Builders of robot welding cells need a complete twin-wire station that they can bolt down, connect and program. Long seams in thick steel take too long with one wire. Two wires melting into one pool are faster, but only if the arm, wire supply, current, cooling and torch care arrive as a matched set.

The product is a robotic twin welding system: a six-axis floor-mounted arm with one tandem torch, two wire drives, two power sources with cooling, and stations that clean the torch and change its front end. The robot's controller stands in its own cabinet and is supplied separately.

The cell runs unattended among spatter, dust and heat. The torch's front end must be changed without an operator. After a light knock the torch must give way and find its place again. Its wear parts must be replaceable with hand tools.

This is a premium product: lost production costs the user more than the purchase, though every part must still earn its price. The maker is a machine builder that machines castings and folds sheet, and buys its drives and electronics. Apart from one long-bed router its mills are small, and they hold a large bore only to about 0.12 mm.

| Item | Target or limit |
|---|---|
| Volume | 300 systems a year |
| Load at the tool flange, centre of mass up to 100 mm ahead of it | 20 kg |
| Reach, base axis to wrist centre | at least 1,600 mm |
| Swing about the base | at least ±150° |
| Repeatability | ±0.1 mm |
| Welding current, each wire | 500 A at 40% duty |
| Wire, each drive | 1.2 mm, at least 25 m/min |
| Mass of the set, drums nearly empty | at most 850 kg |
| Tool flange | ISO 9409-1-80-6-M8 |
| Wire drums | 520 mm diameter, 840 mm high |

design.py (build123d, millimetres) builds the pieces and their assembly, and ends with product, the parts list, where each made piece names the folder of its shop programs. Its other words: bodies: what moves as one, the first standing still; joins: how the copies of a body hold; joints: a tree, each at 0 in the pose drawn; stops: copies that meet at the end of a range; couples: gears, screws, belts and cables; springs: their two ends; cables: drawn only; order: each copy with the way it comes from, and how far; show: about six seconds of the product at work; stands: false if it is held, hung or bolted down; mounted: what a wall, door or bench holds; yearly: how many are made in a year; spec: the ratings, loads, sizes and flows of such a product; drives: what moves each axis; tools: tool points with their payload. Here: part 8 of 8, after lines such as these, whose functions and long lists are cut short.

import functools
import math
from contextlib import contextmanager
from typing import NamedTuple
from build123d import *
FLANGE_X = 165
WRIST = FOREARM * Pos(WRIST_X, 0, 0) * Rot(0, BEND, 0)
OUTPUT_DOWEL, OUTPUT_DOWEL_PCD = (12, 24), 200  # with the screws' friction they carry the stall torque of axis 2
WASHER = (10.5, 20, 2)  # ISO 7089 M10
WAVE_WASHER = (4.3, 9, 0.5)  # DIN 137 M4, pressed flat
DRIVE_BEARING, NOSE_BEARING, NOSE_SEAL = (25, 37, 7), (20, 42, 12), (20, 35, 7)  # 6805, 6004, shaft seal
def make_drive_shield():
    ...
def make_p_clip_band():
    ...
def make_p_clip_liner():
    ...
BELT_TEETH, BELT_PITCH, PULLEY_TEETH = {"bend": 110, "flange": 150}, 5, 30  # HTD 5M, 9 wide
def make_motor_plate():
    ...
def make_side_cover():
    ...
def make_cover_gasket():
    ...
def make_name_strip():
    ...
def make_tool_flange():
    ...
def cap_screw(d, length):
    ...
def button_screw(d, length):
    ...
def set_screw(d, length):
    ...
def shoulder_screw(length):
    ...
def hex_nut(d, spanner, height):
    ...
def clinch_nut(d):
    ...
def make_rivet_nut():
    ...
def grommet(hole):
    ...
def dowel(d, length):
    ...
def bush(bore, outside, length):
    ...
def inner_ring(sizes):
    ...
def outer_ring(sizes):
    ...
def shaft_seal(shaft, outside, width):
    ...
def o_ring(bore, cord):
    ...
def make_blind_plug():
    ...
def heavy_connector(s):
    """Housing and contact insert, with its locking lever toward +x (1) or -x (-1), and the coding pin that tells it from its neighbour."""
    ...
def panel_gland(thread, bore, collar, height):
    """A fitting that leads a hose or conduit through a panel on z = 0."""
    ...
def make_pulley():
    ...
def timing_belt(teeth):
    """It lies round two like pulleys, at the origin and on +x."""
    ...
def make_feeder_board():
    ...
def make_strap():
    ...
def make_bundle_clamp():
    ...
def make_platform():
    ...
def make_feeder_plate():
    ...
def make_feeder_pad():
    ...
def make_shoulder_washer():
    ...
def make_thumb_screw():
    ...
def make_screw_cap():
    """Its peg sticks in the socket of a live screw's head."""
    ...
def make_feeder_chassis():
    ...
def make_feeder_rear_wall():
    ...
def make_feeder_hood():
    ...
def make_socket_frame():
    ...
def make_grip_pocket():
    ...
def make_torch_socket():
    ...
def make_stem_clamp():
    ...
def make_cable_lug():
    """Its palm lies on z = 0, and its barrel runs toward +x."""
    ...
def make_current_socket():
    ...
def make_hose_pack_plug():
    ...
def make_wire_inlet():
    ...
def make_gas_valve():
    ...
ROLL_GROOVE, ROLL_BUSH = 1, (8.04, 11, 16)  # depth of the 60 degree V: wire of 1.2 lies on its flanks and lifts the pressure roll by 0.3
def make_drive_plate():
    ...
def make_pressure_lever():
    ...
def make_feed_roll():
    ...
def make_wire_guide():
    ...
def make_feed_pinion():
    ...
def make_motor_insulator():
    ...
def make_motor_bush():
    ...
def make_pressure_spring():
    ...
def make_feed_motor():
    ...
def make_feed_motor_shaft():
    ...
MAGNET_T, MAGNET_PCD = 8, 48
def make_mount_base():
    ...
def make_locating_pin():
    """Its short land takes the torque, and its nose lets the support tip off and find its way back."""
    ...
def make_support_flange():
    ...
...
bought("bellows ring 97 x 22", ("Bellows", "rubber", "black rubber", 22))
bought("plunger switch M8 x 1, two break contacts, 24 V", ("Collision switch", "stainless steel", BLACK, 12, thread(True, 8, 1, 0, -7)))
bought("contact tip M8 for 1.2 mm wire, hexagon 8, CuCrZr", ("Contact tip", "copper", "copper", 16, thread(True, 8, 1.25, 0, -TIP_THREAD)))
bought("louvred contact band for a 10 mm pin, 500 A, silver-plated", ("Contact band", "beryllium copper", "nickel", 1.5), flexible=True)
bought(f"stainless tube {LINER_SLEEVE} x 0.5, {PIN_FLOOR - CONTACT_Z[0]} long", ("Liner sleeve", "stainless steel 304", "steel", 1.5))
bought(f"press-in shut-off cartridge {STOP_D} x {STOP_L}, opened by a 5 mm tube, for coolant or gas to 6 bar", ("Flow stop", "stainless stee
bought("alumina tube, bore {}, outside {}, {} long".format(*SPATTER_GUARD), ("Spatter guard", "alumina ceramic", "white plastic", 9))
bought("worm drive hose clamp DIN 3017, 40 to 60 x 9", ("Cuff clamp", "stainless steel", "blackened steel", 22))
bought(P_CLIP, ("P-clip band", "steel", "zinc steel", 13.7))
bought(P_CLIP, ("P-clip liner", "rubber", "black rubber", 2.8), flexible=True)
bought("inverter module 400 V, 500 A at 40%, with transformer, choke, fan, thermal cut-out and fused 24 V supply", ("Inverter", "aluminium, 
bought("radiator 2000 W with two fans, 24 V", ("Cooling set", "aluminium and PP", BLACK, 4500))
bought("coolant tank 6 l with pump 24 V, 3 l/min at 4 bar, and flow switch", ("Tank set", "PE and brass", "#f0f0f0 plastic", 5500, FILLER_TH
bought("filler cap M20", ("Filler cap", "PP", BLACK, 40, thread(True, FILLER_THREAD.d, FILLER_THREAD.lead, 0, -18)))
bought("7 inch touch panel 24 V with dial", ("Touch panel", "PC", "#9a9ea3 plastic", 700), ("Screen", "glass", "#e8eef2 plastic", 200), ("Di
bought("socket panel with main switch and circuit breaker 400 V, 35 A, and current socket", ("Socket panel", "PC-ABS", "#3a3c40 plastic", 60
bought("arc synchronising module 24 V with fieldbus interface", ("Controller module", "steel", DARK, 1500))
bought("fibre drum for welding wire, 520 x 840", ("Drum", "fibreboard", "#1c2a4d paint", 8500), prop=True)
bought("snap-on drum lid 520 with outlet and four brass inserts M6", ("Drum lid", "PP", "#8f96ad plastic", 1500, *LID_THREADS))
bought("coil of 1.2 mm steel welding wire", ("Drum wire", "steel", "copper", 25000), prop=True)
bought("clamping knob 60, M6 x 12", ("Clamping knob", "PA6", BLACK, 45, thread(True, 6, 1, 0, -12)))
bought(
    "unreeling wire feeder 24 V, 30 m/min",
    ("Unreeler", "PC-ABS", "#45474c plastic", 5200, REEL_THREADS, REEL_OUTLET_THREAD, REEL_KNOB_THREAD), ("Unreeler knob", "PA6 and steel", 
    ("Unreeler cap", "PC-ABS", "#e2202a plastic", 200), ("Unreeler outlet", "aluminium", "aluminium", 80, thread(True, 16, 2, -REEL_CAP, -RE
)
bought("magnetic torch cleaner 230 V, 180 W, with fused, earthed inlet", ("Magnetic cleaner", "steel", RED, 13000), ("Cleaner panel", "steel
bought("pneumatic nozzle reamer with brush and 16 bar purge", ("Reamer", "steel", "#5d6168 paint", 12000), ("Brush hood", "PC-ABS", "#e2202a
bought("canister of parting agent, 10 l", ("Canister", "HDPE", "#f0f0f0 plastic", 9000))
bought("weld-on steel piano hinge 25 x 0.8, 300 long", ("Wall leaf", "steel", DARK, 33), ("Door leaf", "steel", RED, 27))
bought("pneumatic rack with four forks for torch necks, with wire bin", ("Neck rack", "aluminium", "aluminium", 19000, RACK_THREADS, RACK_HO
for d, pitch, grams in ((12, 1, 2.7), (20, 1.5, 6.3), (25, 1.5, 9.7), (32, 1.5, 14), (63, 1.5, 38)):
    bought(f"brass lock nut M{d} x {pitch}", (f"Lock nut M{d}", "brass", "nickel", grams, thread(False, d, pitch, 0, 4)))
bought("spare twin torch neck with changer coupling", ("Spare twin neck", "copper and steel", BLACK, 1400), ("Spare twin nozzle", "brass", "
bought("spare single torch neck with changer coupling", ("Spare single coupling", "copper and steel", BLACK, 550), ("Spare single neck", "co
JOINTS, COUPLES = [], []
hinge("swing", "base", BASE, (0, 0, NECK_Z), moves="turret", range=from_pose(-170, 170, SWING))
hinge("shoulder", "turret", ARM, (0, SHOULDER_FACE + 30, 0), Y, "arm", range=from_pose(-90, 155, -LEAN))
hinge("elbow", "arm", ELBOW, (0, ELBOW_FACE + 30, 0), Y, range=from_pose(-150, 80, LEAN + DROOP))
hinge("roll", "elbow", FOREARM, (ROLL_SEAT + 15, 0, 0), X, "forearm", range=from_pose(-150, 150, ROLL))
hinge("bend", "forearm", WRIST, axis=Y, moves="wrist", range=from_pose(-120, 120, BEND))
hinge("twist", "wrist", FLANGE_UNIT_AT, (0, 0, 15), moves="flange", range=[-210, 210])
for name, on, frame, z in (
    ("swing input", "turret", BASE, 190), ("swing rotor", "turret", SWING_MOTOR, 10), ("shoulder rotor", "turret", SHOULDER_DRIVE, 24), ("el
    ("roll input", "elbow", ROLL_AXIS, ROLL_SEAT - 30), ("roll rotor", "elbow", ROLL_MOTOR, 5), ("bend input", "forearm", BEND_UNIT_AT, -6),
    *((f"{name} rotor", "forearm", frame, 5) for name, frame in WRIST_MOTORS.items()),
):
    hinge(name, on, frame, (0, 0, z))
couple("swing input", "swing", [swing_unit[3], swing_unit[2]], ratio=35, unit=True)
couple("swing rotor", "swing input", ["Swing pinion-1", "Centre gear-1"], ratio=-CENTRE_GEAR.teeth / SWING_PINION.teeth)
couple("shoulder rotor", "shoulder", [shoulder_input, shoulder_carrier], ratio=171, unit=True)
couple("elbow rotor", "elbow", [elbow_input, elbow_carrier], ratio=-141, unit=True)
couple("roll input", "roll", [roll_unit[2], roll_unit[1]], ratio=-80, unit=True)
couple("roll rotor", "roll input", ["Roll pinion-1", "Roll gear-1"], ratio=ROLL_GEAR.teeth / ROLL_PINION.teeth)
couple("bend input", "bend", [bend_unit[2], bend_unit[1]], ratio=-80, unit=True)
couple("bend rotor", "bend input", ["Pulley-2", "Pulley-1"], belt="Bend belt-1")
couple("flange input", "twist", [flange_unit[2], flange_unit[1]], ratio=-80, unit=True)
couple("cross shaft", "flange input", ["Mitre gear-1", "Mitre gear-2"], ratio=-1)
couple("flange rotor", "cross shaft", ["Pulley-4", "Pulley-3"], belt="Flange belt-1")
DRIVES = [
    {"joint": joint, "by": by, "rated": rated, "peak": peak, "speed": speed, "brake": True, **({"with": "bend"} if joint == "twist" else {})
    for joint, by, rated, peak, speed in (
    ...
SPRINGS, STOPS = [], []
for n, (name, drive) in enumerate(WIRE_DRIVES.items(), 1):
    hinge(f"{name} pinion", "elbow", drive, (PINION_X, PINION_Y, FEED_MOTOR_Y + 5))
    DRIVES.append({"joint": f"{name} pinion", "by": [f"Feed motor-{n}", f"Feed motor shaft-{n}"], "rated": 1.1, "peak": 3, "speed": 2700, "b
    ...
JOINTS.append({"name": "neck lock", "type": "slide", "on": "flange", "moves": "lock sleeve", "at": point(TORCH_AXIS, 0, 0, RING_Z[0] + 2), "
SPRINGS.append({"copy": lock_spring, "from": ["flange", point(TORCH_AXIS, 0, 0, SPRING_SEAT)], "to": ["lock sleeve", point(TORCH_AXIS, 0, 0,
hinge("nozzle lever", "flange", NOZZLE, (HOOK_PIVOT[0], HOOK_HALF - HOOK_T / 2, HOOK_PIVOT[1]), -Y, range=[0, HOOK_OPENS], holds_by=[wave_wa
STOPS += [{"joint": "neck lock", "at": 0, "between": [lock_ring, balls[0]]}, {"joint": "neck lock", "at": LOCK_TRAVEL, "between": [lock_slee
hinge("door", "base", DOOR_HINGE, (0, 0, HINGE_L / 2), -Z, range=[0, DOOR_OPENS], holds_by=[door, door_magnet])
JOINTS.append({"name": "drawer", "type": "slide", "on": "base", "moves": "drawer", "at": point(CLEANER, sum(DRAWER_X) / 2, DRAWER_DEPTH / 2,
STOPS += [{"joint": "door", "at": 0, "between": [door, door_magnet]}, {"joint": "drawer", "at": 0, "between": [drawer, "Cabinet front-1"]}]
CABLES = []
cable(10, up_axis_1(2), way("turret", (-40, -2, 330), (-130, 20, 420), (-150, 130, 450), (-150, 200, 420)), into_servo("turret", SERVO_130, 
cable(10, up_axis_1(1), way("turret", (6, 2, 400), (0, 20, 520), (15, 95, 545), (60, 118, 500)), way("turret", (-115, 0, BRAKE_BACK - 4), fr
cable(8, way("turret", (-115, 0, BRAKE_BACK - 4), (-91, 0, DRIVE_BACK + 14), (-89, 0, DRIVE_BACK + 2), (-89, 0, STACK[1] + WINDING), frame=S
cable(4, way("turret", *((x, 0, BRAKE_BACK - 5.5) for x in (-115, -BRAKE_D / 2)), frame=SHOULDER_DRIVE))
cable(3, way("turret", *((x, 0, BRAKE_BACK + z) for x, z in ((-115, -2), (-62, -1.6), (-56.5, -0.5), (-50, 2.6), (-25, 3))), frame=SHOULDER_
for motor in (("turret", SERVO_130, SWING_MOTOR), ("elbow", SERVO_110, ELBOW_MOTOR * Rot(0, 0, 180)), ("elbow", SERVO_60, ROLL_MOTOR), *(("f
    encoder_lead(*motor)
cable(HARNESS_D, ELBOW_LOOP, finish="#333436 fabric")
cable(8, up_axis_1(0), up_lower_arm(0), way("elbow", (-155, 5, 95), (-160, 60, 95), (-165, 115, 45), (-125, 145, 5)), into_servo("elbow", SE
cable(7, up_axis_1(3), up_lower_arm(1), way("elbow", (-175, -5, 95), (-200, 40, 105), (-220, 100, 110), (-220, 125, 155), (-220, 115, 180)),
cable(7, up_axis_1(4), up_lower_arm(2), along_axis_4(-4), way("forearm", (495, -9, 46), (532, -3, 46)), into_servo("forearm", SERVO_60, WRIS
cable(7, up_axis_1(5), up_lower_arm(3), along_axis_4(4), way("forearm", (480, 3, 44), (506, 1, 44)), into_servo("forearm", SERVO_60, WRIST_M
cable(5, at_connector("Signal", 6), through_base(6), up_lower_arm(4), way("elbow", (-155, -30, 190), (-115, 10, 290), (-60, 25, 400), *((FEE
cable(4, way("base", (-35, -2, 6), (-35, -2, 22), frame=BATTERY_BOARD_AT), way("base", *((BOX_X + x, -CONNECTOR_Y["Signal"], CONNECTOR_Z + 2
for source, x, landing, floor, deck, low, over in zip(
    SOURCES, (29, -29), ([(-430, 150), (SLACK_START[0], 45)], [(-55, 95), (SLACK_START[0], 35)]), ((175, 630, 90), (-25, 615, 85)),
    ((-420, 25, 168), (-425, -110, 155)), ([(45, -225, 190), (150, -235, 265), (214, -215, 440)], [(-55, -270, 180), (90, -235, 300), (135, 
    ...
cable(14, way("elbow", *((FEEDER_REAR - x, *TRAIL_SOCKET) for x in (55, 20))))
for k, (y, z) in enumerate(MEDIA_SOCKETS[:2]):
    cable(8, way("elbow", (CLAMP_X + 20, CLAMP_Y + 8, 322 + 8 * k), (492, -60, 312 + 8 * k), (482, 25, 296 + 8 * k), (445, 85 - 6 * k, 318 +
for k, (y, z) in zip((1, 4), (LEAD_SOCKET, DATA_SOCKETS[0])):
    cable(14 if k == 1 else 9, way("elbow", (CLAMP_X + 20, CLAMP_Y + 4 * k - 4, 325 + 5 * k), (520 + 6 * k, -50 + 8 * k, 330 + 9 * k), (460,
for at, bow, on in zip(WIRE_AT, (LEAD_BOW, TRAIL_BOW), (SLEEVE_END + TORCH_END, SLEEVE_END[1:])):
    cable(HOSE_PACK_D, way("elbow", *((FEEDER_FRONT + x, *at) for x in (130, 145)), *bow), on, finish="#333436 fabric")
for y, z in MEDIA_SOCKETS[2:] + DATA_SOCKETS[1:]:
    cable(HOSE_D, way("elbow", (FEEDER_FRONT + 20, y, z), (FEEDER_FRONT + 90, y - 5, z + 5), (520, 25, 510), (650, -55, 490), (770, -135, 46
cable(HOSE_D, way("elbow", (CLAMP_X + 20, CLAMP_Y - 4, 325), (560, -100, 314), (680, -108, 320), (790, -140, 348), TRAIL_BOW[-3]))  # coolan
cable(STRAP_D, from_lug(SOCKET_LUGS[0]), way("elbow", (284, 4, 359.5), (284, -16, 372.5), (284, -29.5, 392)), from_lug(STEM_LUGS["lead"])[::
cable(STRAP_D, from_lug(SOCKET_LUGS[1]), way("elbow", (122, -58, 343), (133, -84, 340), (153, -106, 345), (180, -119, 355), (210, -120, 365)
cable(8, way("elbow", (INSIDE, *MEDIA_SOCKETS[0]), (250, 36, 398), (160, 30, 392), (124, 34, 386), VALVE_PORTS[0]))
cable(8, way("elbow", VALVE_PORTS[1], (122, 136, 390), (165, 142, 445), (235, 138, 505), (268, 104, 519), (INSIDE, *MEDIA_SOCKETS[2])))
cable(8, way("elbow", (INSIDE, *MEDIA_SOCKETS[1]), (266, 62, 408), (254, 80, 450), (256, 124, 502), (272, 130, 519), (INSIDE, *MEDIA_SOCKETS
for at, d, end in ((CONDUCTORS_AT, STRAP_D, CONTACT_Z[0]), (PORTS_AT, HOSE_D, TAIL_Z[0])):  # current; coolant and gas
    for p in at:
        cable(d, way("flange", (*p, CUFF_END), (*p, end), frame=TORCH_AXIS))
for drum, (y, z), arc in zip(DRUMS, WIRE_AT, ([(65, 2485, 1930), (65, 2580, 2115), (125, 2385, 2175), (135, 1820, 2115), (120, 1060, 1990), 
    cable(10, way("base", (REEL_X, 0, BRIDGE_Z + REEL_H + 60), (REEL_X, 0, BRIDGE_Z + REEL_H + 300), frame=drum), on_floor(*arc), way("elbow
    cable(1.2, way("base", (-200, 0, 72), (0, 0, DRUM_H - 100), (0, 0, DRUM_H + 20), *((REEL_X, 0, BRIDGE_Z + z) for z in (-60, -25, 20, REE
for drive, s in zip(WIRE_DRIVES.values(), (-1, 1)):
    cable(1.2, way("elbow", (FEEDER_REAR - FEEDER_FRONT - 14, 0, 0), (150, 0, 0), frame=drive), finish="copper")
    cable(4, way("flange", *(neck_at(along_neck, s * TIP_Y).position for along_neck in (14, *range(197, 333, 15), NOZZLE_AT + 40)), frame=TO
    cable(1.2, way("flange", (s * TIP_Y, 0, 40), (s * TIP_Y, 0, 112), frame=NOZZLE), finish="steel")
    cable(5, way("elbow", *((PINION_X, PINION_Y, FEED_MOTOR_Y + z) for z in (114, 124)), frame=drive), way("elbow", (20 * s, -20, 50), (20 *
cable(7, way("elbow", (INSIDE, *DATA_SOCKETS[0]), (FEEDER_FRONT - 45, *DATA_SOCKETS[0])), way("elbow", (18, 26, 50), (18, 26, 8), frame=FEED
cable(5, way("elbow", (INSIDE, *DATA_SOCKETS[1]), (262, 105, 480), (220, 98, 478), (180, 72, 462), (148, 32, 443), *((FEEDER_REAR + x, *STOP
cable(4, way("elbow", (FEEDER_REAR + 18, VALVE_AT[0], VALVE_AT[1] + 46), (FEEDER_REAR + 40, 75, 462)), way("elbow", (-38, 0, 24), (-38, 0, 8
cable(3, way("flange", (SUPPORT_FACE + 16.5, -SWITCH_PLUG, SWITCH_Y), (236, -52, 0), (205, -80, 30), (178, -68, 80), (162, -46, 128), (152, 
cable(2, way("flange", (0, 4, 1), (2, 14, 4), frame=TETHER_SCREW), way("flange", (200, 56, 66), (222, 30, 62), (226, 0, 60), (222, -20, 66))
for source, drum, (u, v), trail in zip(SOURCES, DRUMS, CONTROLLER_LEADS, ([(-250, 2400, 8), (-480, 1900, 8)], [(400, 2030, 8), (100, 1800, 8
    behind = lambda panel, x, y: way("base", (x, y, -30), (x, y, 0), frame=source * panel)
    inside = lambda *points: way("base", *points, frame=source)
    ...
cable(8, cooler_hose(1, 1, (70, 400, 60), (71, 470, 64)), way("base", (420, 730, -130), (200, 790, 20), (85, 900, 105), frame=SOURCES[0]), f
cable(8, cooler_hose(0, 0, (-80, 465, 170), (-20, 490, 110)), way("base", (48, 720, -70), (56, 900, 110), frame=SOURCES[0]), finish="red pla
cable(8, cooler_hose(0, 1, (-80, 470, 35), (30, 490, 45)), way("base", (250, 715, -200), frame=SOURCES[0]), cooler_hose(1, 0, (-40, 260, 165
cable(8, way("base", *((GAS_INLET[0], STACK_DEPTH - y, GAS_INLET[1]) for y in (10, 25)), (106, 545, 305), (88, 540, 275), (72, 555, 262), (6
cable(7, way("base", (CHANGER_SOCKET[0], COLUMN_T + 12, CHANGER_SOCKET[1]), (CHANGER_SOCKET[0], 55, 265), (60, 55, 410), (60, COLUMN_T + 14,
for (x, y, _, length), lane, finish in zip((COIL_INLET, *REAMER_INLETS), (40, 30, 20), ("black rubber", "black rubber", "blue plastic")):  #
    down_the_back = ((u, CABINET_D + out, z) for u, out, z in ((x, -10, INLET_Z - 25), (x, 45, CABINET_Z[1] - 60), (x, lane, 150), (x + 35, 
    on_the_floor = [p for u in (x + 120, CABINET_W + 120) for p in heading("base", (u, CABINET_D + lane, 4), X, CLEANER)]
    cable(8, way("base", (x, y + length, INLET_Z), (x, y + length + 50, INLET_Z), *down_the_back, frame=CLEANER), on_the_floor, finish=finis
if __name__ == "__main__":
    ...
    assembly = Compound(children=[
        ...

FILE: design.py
        *[place * cap_screw(5, 18) for place in AT["Screw M5x18"]],  # Screw M5x18
        AT["Tool flange"][0] * make_tool_flange(),  # Tool flange-1
        *[place * cap_screw(6, 22) for place in AT["Screw M6x22"]],  # Screw M6x22
        *[place * make_motor_plate() for place in AT["Motor plate"]],  # Motor plate
        *[place * cap_screw(5, 14) for place in AT["Screw M5x14"]],  # Screw M5x14
        *[place * make_pulley() for place in AT["Pulley"]],  # Pulley
        AT["Bend belt"][0] * timing_belt(BELT_TEETH["bend"]),  # Bend belt-1
        *[place * make_cover_gasket() for place in AT["Cover gasket"]],  # Cover gasket
        *[place * make_side_cover() for place in AT["Side cover"]],  # Side cover
        *[place * make_name_strip() for place in AT["Name strip"]],  # Name strip
        AT["Flange belt"][0] * timing_belt(BELT_TEETH["flange"]),  # Flange belt-1
        *[place * make_p_clip_band() for place in AT["P-clip band"]],  # P-clip band
        *[place * make_p_clip_liner() for place in AT["P-clip liner"]],  # P-clip liner
        *[place * cap_screw(6, 12) for place in AT["Thread lock screw M6x12"]],  # Thread lock screw M6x12
        *[place * make_strap() for place in AT["Strap"]],  # Strap
        *[place * cap_screw(6, 12) for place in AT["Screw M6x12"]],  # Screw M6x12
        AT["Feeder plate"][0] * make_feeder_plate(),  # Feeder plate-1
        AT["Platform"][0] * make_platform(),  # Platform-1
        *[place * cap_screw(8, 16) for place in AT["Screw M8x16"]],  # Screw M8x16
        AT["Feeder pad"][0] * make_feeder_pad(),  # Feeder pad-1
        AT["Feeder chassis"][0] * make_feeder_chassis(),  # Feeder chassis-1
        *[place * clinch_nut(5) for place in AT["Clinch nut M5"]],  # Clinch nut M5
        *[place * clinch_nut(4) for place in AT["Clinch nut M4"]],  # Clinch nut M4
        *[place * make_current_socket() for place in AT["Current socket"]],  # Current socket
        *[place * panel_gland(12, 5, 17, 22) for place in AT["Hose coupling"]],  # Hose coupling
        *[place * hex_nut(12, 15, 4) for place in AT["Lock nut M12"]],  # Lock nut M12
        *[place * make_socket_frame() for place in AT["Socket frame"]],  # Socket frame
        *[place * bush(4, 5, -5) for place in AT["Insert M4"]],  # Insert M4
        *[place * make_drive_plate() for place in AT["Drive plate"]],  # Drive plate
        *[place * make_feed_motor() for place in AT["Feed motor"]],  # Feed motor
        *[place * make_feed_motor_shaft() for place in AT["Feed motor shaft"]],  # Feed motor shaft
        *[place * cap_screw(4, 25) for place in AT["Screw M4x25"]],  # Screw M4x25
        *[place * make_feed_pinion() for place in AT["Feed pinion"]],  # Feed pinion
        *[place * make_feed_roll() for place in AT["Feed roll"]],  # Feed roll
        *[place * shoulder_screw(20) for place in AT["Shoulder screw 20"]],  # Shoulder screw 20
        *[place * make_pressure_lever() for place in AT["Pressure lever"]],  # Pressure lever
        *[place * shoulder_screw(12) for place in AT["Shoulder screw 12"]],  # Shoulder screw 12
        *[place * make_pressure_spring() for place in AT["Pressure spring"]],  # Pressure spring
        *[place * cap_screw(5, 55) for place in AT["Screw M5x55"]],  # Screw M5x55
        *[place * make_torch_socket() for place in AT["Torch socket"]],  # Torch socket
        *[place * cap_screw(4, 10) for place in AT["Screw M4x10"]],  # Screw M4x10
        AT["Grip pocket"][0] * make_grip_pocket(),  # Grip pocket-1
        *[place * button_screw(4, 10) for place in AT["Button screw M4x10"]],  # Button screw M4x10
        AT["Feeder rear wall"][0] * make_feeder_rear_wall(),  # Feeder rear wall-1
        *[place * make_wire_inlet() for place in AT["Wire inlet"]],  # Wire inlet
        *[place * hex_nut(20, 24, 4) for place in AT["Lock nut M20"]],  # Lock nut M20
        AT["Feeder board"][0] * make_feeder_board(),  # Feeder board-1
        AT["Gas valve"][0] * make_gas_valve(),  # Gas valve-1
        AT["Feeder hood"][0] * make_feeder_hood(),  # Feeder hood-1
        *[place * button_screw(4, 8) for place in AT["Button screw M4x8"]],  # Button screw M4x8
        *[place * make_hose_pack_plug() for place in AT["Hose pack plug"]],  # Hose pack plug
        AT["Bundle clamp"][0] * make_bundle_clamp(),  # Bundle clamp-1
        AT["Dowel 8x16"][0] * dowel(8, 16),  # Dowel 8x16-1
        AT["Mount base"][0] * make_mount_base(),  # Mount base-1
        *[place * bush(0, 15, MAGNET_T) for place in AT["Magnet 15"]],  # Magnet 15
        AT["Magnet 30"][0] * bush(0, 30, MAGNET_T),  # Magnet 30-1
        *[place * make_locating_pin() for place in AT["Locating pin"]],  # Locating pin
        AT["Bellows"][0] * make_bellows(),  # Bellows-1
        AT["Support flange"][0] * make_support_flange(),  # Support flange-1
        AT["Collision switch"][0] * make_collision_switch(),  # Collision switch-1
        AT["Torch bracket"][0] * make_torch_bracket(),  # Torch bracket-1
        AT["Clamp saddle"][0] * make_clamp_saddle(),  # Clamp saddle-1
        *[place * cap_screw(6, 14) for place in AT["Screw M6x14"]],  # Screw M6x14
        AT["Torch body"][0] * make_torch_body(),  # Torch body-1
        AT["Insulator"][0] * make_insulator(),  # Insulator-1
        AT["Clamp cap"][0] * make_clamp_cap(),  # Clamp cap-1
        AT["Neck shank"][0] * make_neck_shank(),  # Neck shank-1
        AT["Torch nut"][0] * make_torch_nut(),  # Torch nut-1
        *[place * make_conductor() for place in AT["Conductor"]],  # Conductor
        *[place * make_cooling_block() for place in AT["Cooling block"]],  # Cooling block
        AT["Coolant tube"][0] * make_coolant_tube(),  # Coolant tube-1
        AT["Tip carrier"][0] * make_tip_carrier(),  # Tip carrier-1
        *[place * make_tip_holder() for place in AT["Tip holder"]],  # Tip holder
        *[place * make_contact_tip() for place in AT["Contact tip"]],  # Contact tip
        AT["Near neck shell"][0] * make_near_neck_shell(),  # Near neck shell-1
        AT["Far neck shell"][0] * make_far_neck_shell(),  # Far neck shell-1
        AT["Gas nozzle"][0] * make_gas_nozzle(),  # Gas nozzle-1
        AT["Nozzle hook"][0] * make_nozzle_hook(),  # Nozzle hook-1
        *[place * make_pallet_half() for place in AT["Pallet half"]],  # Pallet half
        *[place * make_tray() for place in AT["Tray"]],  # Tray
        *[place * cap_screw(5, 10) for place in AT["Screw M5x10"]],  # Screw M5x10
        AT["Cooling set"][0] * make_cooling_set(),  # Cooling set-1
        *[place * make_cooler_rear() for place in AT["Cooler rear"]],  # Cooler rear
        *[place * button_screw(5, 8) for place in AT["Button screw M5x8"]],  # Button screw M5x8
        *[place * make_cooler_side() for place in AT["Cooler side"]],  # Cooler side
        AT["Louvred cooler front"][0] * make_louvred_cooler_front(),  # Louvred cooler front-1
        *[place * cap_screw(5, 8) for place in AT["Screw M5x8"]],  # Screw M5x8
        AT["Cooler fascia"][0] * make_cooler_fascia(),  # Cooler fascia-1
        *[place * make_inverter() for place in AT["Inverter"]],  # Inverter
        *[place * make_source_rear() for place in AT["Source rear"]],  # Source rear
        *[place * panel_gland(63, 54, 74, 30) for place in AT["Bundle gland"]],  # Bundle gland
        *[place * hex_nut(63, 70, 4) for place in AT["Lock nut M63"]],  # Lock nut M63
        *[place * make_source_side() for place in AT["Source side"]],  # Source side
        AT["Controller case"][0] * make_controller_case(),  # Controller case-1
        *[place * grommet(16) for place in AT["Grommet 16"]],  # Grommet 16
        *[place * button_screw(5, 10) for place in AT["Button screw M5x10"]],  # Button screw M5x10
        *[place * make_source_front() for place in AT["Source front"]],  # Source front
        *[place * make_rivet_nut() for place in AT["Rivet nut"]],  # Rivet nut
        *[place * make_source_lid() for place in AT["Source lid"]],  # Source lid
        *[place * make_socket_panel() for place in AT["Socket panel"]],  # Socket panel
        *[place * button_screw(4, 12) for place in AT["Button screw M4x12"]],  # Button screw M4x12
        *[place * make_touch_panel() for place in AT["Touch panel"]],  # Touch panel
        *[place * make_screen() for place in AT["Screen"]],  # Screen
        *[place * make_dial() for place in AT["Dial"]],  # Dial
        AT["Filler cooler front"][0] * make_filler_cooler_front(),  # Filler cooler front-1
        AT["Filler cap"][0] * make_filler_cap(),  # Filler cap-1
        *[place * hex_nut(8, 13, 6.8) for place in AT["Nut M8"]],  # Nut M8
        AT["Controller module"][0] * make_controller_module(),  # Controller module-1
        *[place * make_drum() for place in AT["Drum"]],  # Drum
        *[place * make_drum_wire() for place in AT["Drum wire"]],  # Drum wire
        *[place * make_drum_lid() for place in AT["Drum lid"]],  # Drum lid
        *[place * make_bridge_beam() for place in AT["Bridge beam"]],  # Bridge beam
        *[place * make_bridge_post() for place in AT["Bridge post"]],  # Bridge post
        *[place * clinch_nut(6) for place in AT["Clinch nut M6"]],  # Clinch nut M6
        *[place * make_clamping_knob() for place in AT["Clamping knob"]],  # Clamping knob
        *[place * make_unreeler_cap() for place in AT["Unreeler cap"]],  # Unreeler cap
        *[place * make_unreeler() for place in AT["Unreeler"]],  # Unreeler
        *[place * cap_screw(6, 40) for place in AT["Screw M6x40"]],  # Screw M6x40
        *[place * make_unreeler_outlet() for place in AT["Unreeler outlet"]],  # Unreeler outlet
        AT["Changer column"][0] * make_changer_column(),  # Changer column-1
        *[place * make_column_foot() for place in AT["Column foot"]],  # Column foot
        AT["Neck rack"][0] * make_neck_rack(),  # Neck rack-1
        AT["Rack hood"][0] * make_rack_hood(),  # Rack hood-1
        *[place * button_screw(6, 12) for place in AT["Button screw M6x12"]],  # Button screw M6x12
        *[place * make_blanking_plate() for place in AT["Blanking plate"]],  # Blanking plate
        AT["Column cover"][0] * make_column_cover(),  # Column cover-1
        AT["Spare twin neck"][0] * make_spare_twin_neck(),  # Spare twin neck-1
        AT["Spare twin nozzle"][0] * make_gas_nozzle(),  # Spare twin nozzle-1
        AT["Spare single neck"][0] * make_spare_single_neck(),  # Spare single neck-1
        AT["Spare single nozzle"][0] * make_spare_single_nozzle(),  # Spare single nozzle-1
        AT["Cabinet floor"][0] * make_cabinet_floor(),  # Cabinet floor-1
        AT["Cleaner plinth"][0] * make_cleaner_plinth(),  # Cleaner plinth-1
        AT["Cabinet front"][0] * make_cabinet_front(),  # Cabinet front-1
        AT["Cabinet back"][0] * make_cabinet_back(),  # Cabinet back-1
        AT["Cabinet top"][0] * make_cabinet_top(),  # Cabinet top-1

        AT["Cabinet door"][0] * make_cabinet_door(),  # Cabinet door-1
        AT["Cabinet drawer"][0] * make_cabinet_drawer(),  # Cabinet drawer-1
        AT["Canister guard"][0] * make_canister_guard(),  # Canister guard-1
        AT["Reamer"][0] * make_reamer(),  # Reamer-1
        AT["Brush hood"][0] * make_brush_hood(),  # Brush hood-1
        AT["Magnetic cleaner"][0] * make_magnetic_cleaner(),  # Magnetic cleaner-1
        AT["Cleaner panel"][0] * make_cleaner_panel(),  # Cleaner panel-1
        AT["Cleaner display"][0] * make_cleaner_display(),  # Cleaner display-1
        AT["Canister"][0] * make_canister(),  # Canister-1
        AT["Socket insulator"][0] * make_socket_insulator(),  # Socket insulator-1
        *[place * make_contact_socket() for place in AT["Contact socket"]],  # Contact socket
        *[place * bush(*BAND) for place in AT["Contact band"]],  # Contact band
        *[place * o_ring(*TUBE_O_RING) for place in AT["Tube O-ring"]],  # Tube O-ring
        *[place * make_hose_tail() for place in AT["Hose tail"]],  # Hose tail
        AT["Hose cuff"][0] * make_hose_cuff(),  # Hose cuff-1
        AT["Cuff clamp"][0] * make_cuff_clamp(),  # Cuff clamp-1
        AT["Gas stub"][0] * make_gas_stub(),  # Gas stub-1
        AT["Return tube"][0] * make_return_tube(),  # Return tube-1
        *[place * make_cooling_bridge() for place in AT["Cooling bridge"]],  # Cooling bridge
        AT["Nozzle liner"][0] * make_nozzle_liner(),  # Nozzle liner-1
        *[place * make_nozzle_nipple() for place in AT["Nozzle nipple"]],  # Nozzle nipple
        *[place * cap_screw(6, 10) for place in AT["Screw M6x10"]],  # Screw M6x10
        AT["Bearing 6805 inner ring"][0] * inner_ring(DRIVE_BEARING),  # Bearing 6805 inner ring-1
        AT["Bearing 6004 inner ring"][0] * inner_ring(NOSE_BEARING),  # Bearing 6004 inner ring-1
        AT["Bearing 6805 outer ring"][0] * outer_ring(DRIVE_BEARING),  # Bearing 6805 outer ring-1
        AT["Bearing 6004 outer ring"][0] * outer_ring(NOSE_BEARING),  # Bearing 6004 outer ring-1
        AT["Drive shield"][0] * make_drive_shield(),  # Drive shield-1
        AT["Drive seal"][0] * shaft_seal(*NOSE_SEAL),  # Drive seal-1
        *[place * set_screw(10, 8) for place in AT["Taper plug"]],  # Taper plug
        *[place * set_screw(8, 16) for place in AT["Set screw M8x16"]],  # Set screw M8x16
        AT["Motor connector"][0] * heavy_connector(1),  # Motor connector-1
        AT["Signal connector"][0] * heavy_connector(-1),  # Signal connector-1
        *[place * cap_screw(4, 8) for place in AT["Screw M4x8"]],  # Screw M4x8
        *[place * make_handle() for place in AT["Handle"]],  # Handle
        *[place * make_tank_side() for place in AT["Tank side"]],  # Tank side
        AT["Tank set"][0] * make_tank_set(),  # Tank set-1
        *[place * panel_gland(32, MAINS_D, 42, 32) for place in AT["Mains gland"]],  # Mains gland
        *[place * hex_nut(32, 38, 4) for place in AT["Lock nut M32"]],  # Lock nut M32
        AT["Controller inlay"][0] * make_controller_inlay(),  # Controller inlay-1
        *[place * make_unreeler_knob() for place in AT["Unreeler knob"]],  # Unreeler knob
        *[place * bush(ROLL_BUSH[0], ROLL_BUSH[1] + 0.04, ROLL_BUSH[2]) for place in AT["Roll bush"]],  # Roll bush
        *[place * make_wire_guide() for place in AT["Wire guide"]],  # Wire guide
        *[place * make_shoulder_washer() for place in AT["Shoulder washer"]],  # Shoulder washer
        *[place * make_screw_cap() for place in AT["Screw cap"]],  # Screw cap
        *[place * make_thumb_screw() for place in AT["Thumb screw"]],  # Thumb screw
        AT["Wall leaf"][0] * hinge_leaf(1),  # Wall leaf-1
        AT["Door leaf"][0] * hinge_leaf(-1),  # Door leaf-1
        AT["Drawer guide"][0] * make_drawer_guide(),  # Drawer guide-1
        AT["Drawer box"][0] * make_drawer_box(),  # Drawer box-1
        AT["Socket plate"][0] * make_socket_plate(),  # Socket plate-1
        *[place * dowel(*OUTPUT_DOWEL) for place in AT["Dowel 12x24"]],  # Dowel 12x24
        *[place * bush(*WASHER) for place in AT["Washer M10"]],  # Washer M10
        *[place * make_cable_lug() for place in AT["Cable lug"]],  # Cable lug
        *[place * make_motor_insulator() for place in AT["Motor insulator"]],  # Motor insulator
        *[place * make_motor_bush() for place in AT["Motor bush"]],  # Motor bush
        *[place * set_screw(4, 5) for place in AT["Set screw M4x5"]],  # Set screw M4x5
        *[place * make_stem_clamp() for place in AT["Stem clamp"]],  # Stem clamp
        AT["Torch insulator"][0] * make_torch_insulator(),  # Torch insulator-1
        *[place * bush(LINER_WAY, LINER_SLEEVE, PIN_FLOOR - CONTACT_Z[0]) for place in AT["Liner sleeve"]],  # Liner sleeve
        *[place * make_flow_stop() for place in AT["Flow stop"]],  # Flow stop
        *[place * set_screw(4, 16) for place in AT["Set screw M4x16"]],  # Set screw M4x16
        AT["Ball cage"][0] * make_ball_cage(),  # Ball cage-1
        AT["Lock spring"][0] * make_lock_spring(),  # Lock spring-1
        *[place * make_ball() for place in AT["Lock ball"]],  # Lock ball
        AT["Lock sleeve"][0] * make_lock_sleeve(),  # Lock sleeve-1
        AT["Lock ring"][0] * make_lock_ring(),  # Lock ring-1
        AT["Nozzle insulator"][0] * make_nozzle_insulator(),  # Nozzle insulator-1
        *[place * bush(*SPATTER_GUARD) for place in AT["Spatter guard"]],  # Spatter guard
        *[place * o_ring(*NIPPLE_O_RING) for place in AT["Nipple O-ring"]],  # Nipple O-ring
        AT["Dowel 3x6"][0] * dowel(3, 6),  # Dowel 3x6-1
        *[place * bush(*WAVE_WASHER) for place in AT["Wave washer M4"]],  # Wave washer M4
        *[place * dowel(4, 8) for place in AT["Dowel 4x8"]],  # Dowel 4x8
        AT["Blind plug"][0] * make_blind_plug(),  # Blind plug-1
        AT["Spare single coupling"][0] * make_spare_single_coupling(),  # Spare single coupling-1
        AT["Port cover"][0] * make_port_cover(),  # Port cover-1
        *[place * button_screw(4, 14) for place in AT["Button screw M4x14"]],  # Button screw M4x14
        *[place * make_closed_gland() for place in AT["Closed gland"]],  # Closed gland
    ])

product = {
    "name": "Robotic twin welding system",
    "yearly": 300,
    "pieces": PIECES,
    "bodies": BODIES,
    "joins": JOINS,
    "joints": JOINTS,
    "stops": STOPS,
    "couples": COUPLES,
    "springs": SPRINGS,
    "drives": DRIVES,
    "tools": [{"on": "Tool flange-1", "at": point(WRIST, FLANGE_X, 0, 0), "payload_kg": 20}],
    "cables": CABLES,
    "order": ORDER,
    "show": [
        {"move": {"swing": -35, "shoulder": 40, "elbow": -18, "roll": -17, "bend": 20}, "seconds": 1.3},
        {"move": {"swing": -35, "shoulder": 52, "elbow": -16, "bend": 10, "twist": 25}, "seconds": 0.6},
        {"move": {"swing": 15, "shoulder": 54, "elbow": -20, "roll": 5, "bend": 12, "twist": -25, "lead pinion": 5400, "trail pinion": 4000}, "seconds": 2.2, "steady": True},
        {"move": {"swing": 15, "shoulder": 25, "elbow": -15, "roll": -60, "bend": 25, "twist": 190}, "seconds": 1.2},
        {"move": {"swing": 0, "shoulder": 0, "elbow": 0, "roll": 0, "bend": 0, "twist": 0}, "seconds": 1.2},
    ],
    "stands": False,
    # Base, changer, cleaner and pallet are bolted down; the drums only stand on the floor
    "mounted": ["Base-1", "Column foot-1", "Column foot-2", "Cleaner plinth-1", "Pallet half-1", "Pallet half-2", "Drum-1", "Drum-2"],
    "spec": {"grams": 700000, "mates": [["Tool flange-1", "PCD 80"]]},
}
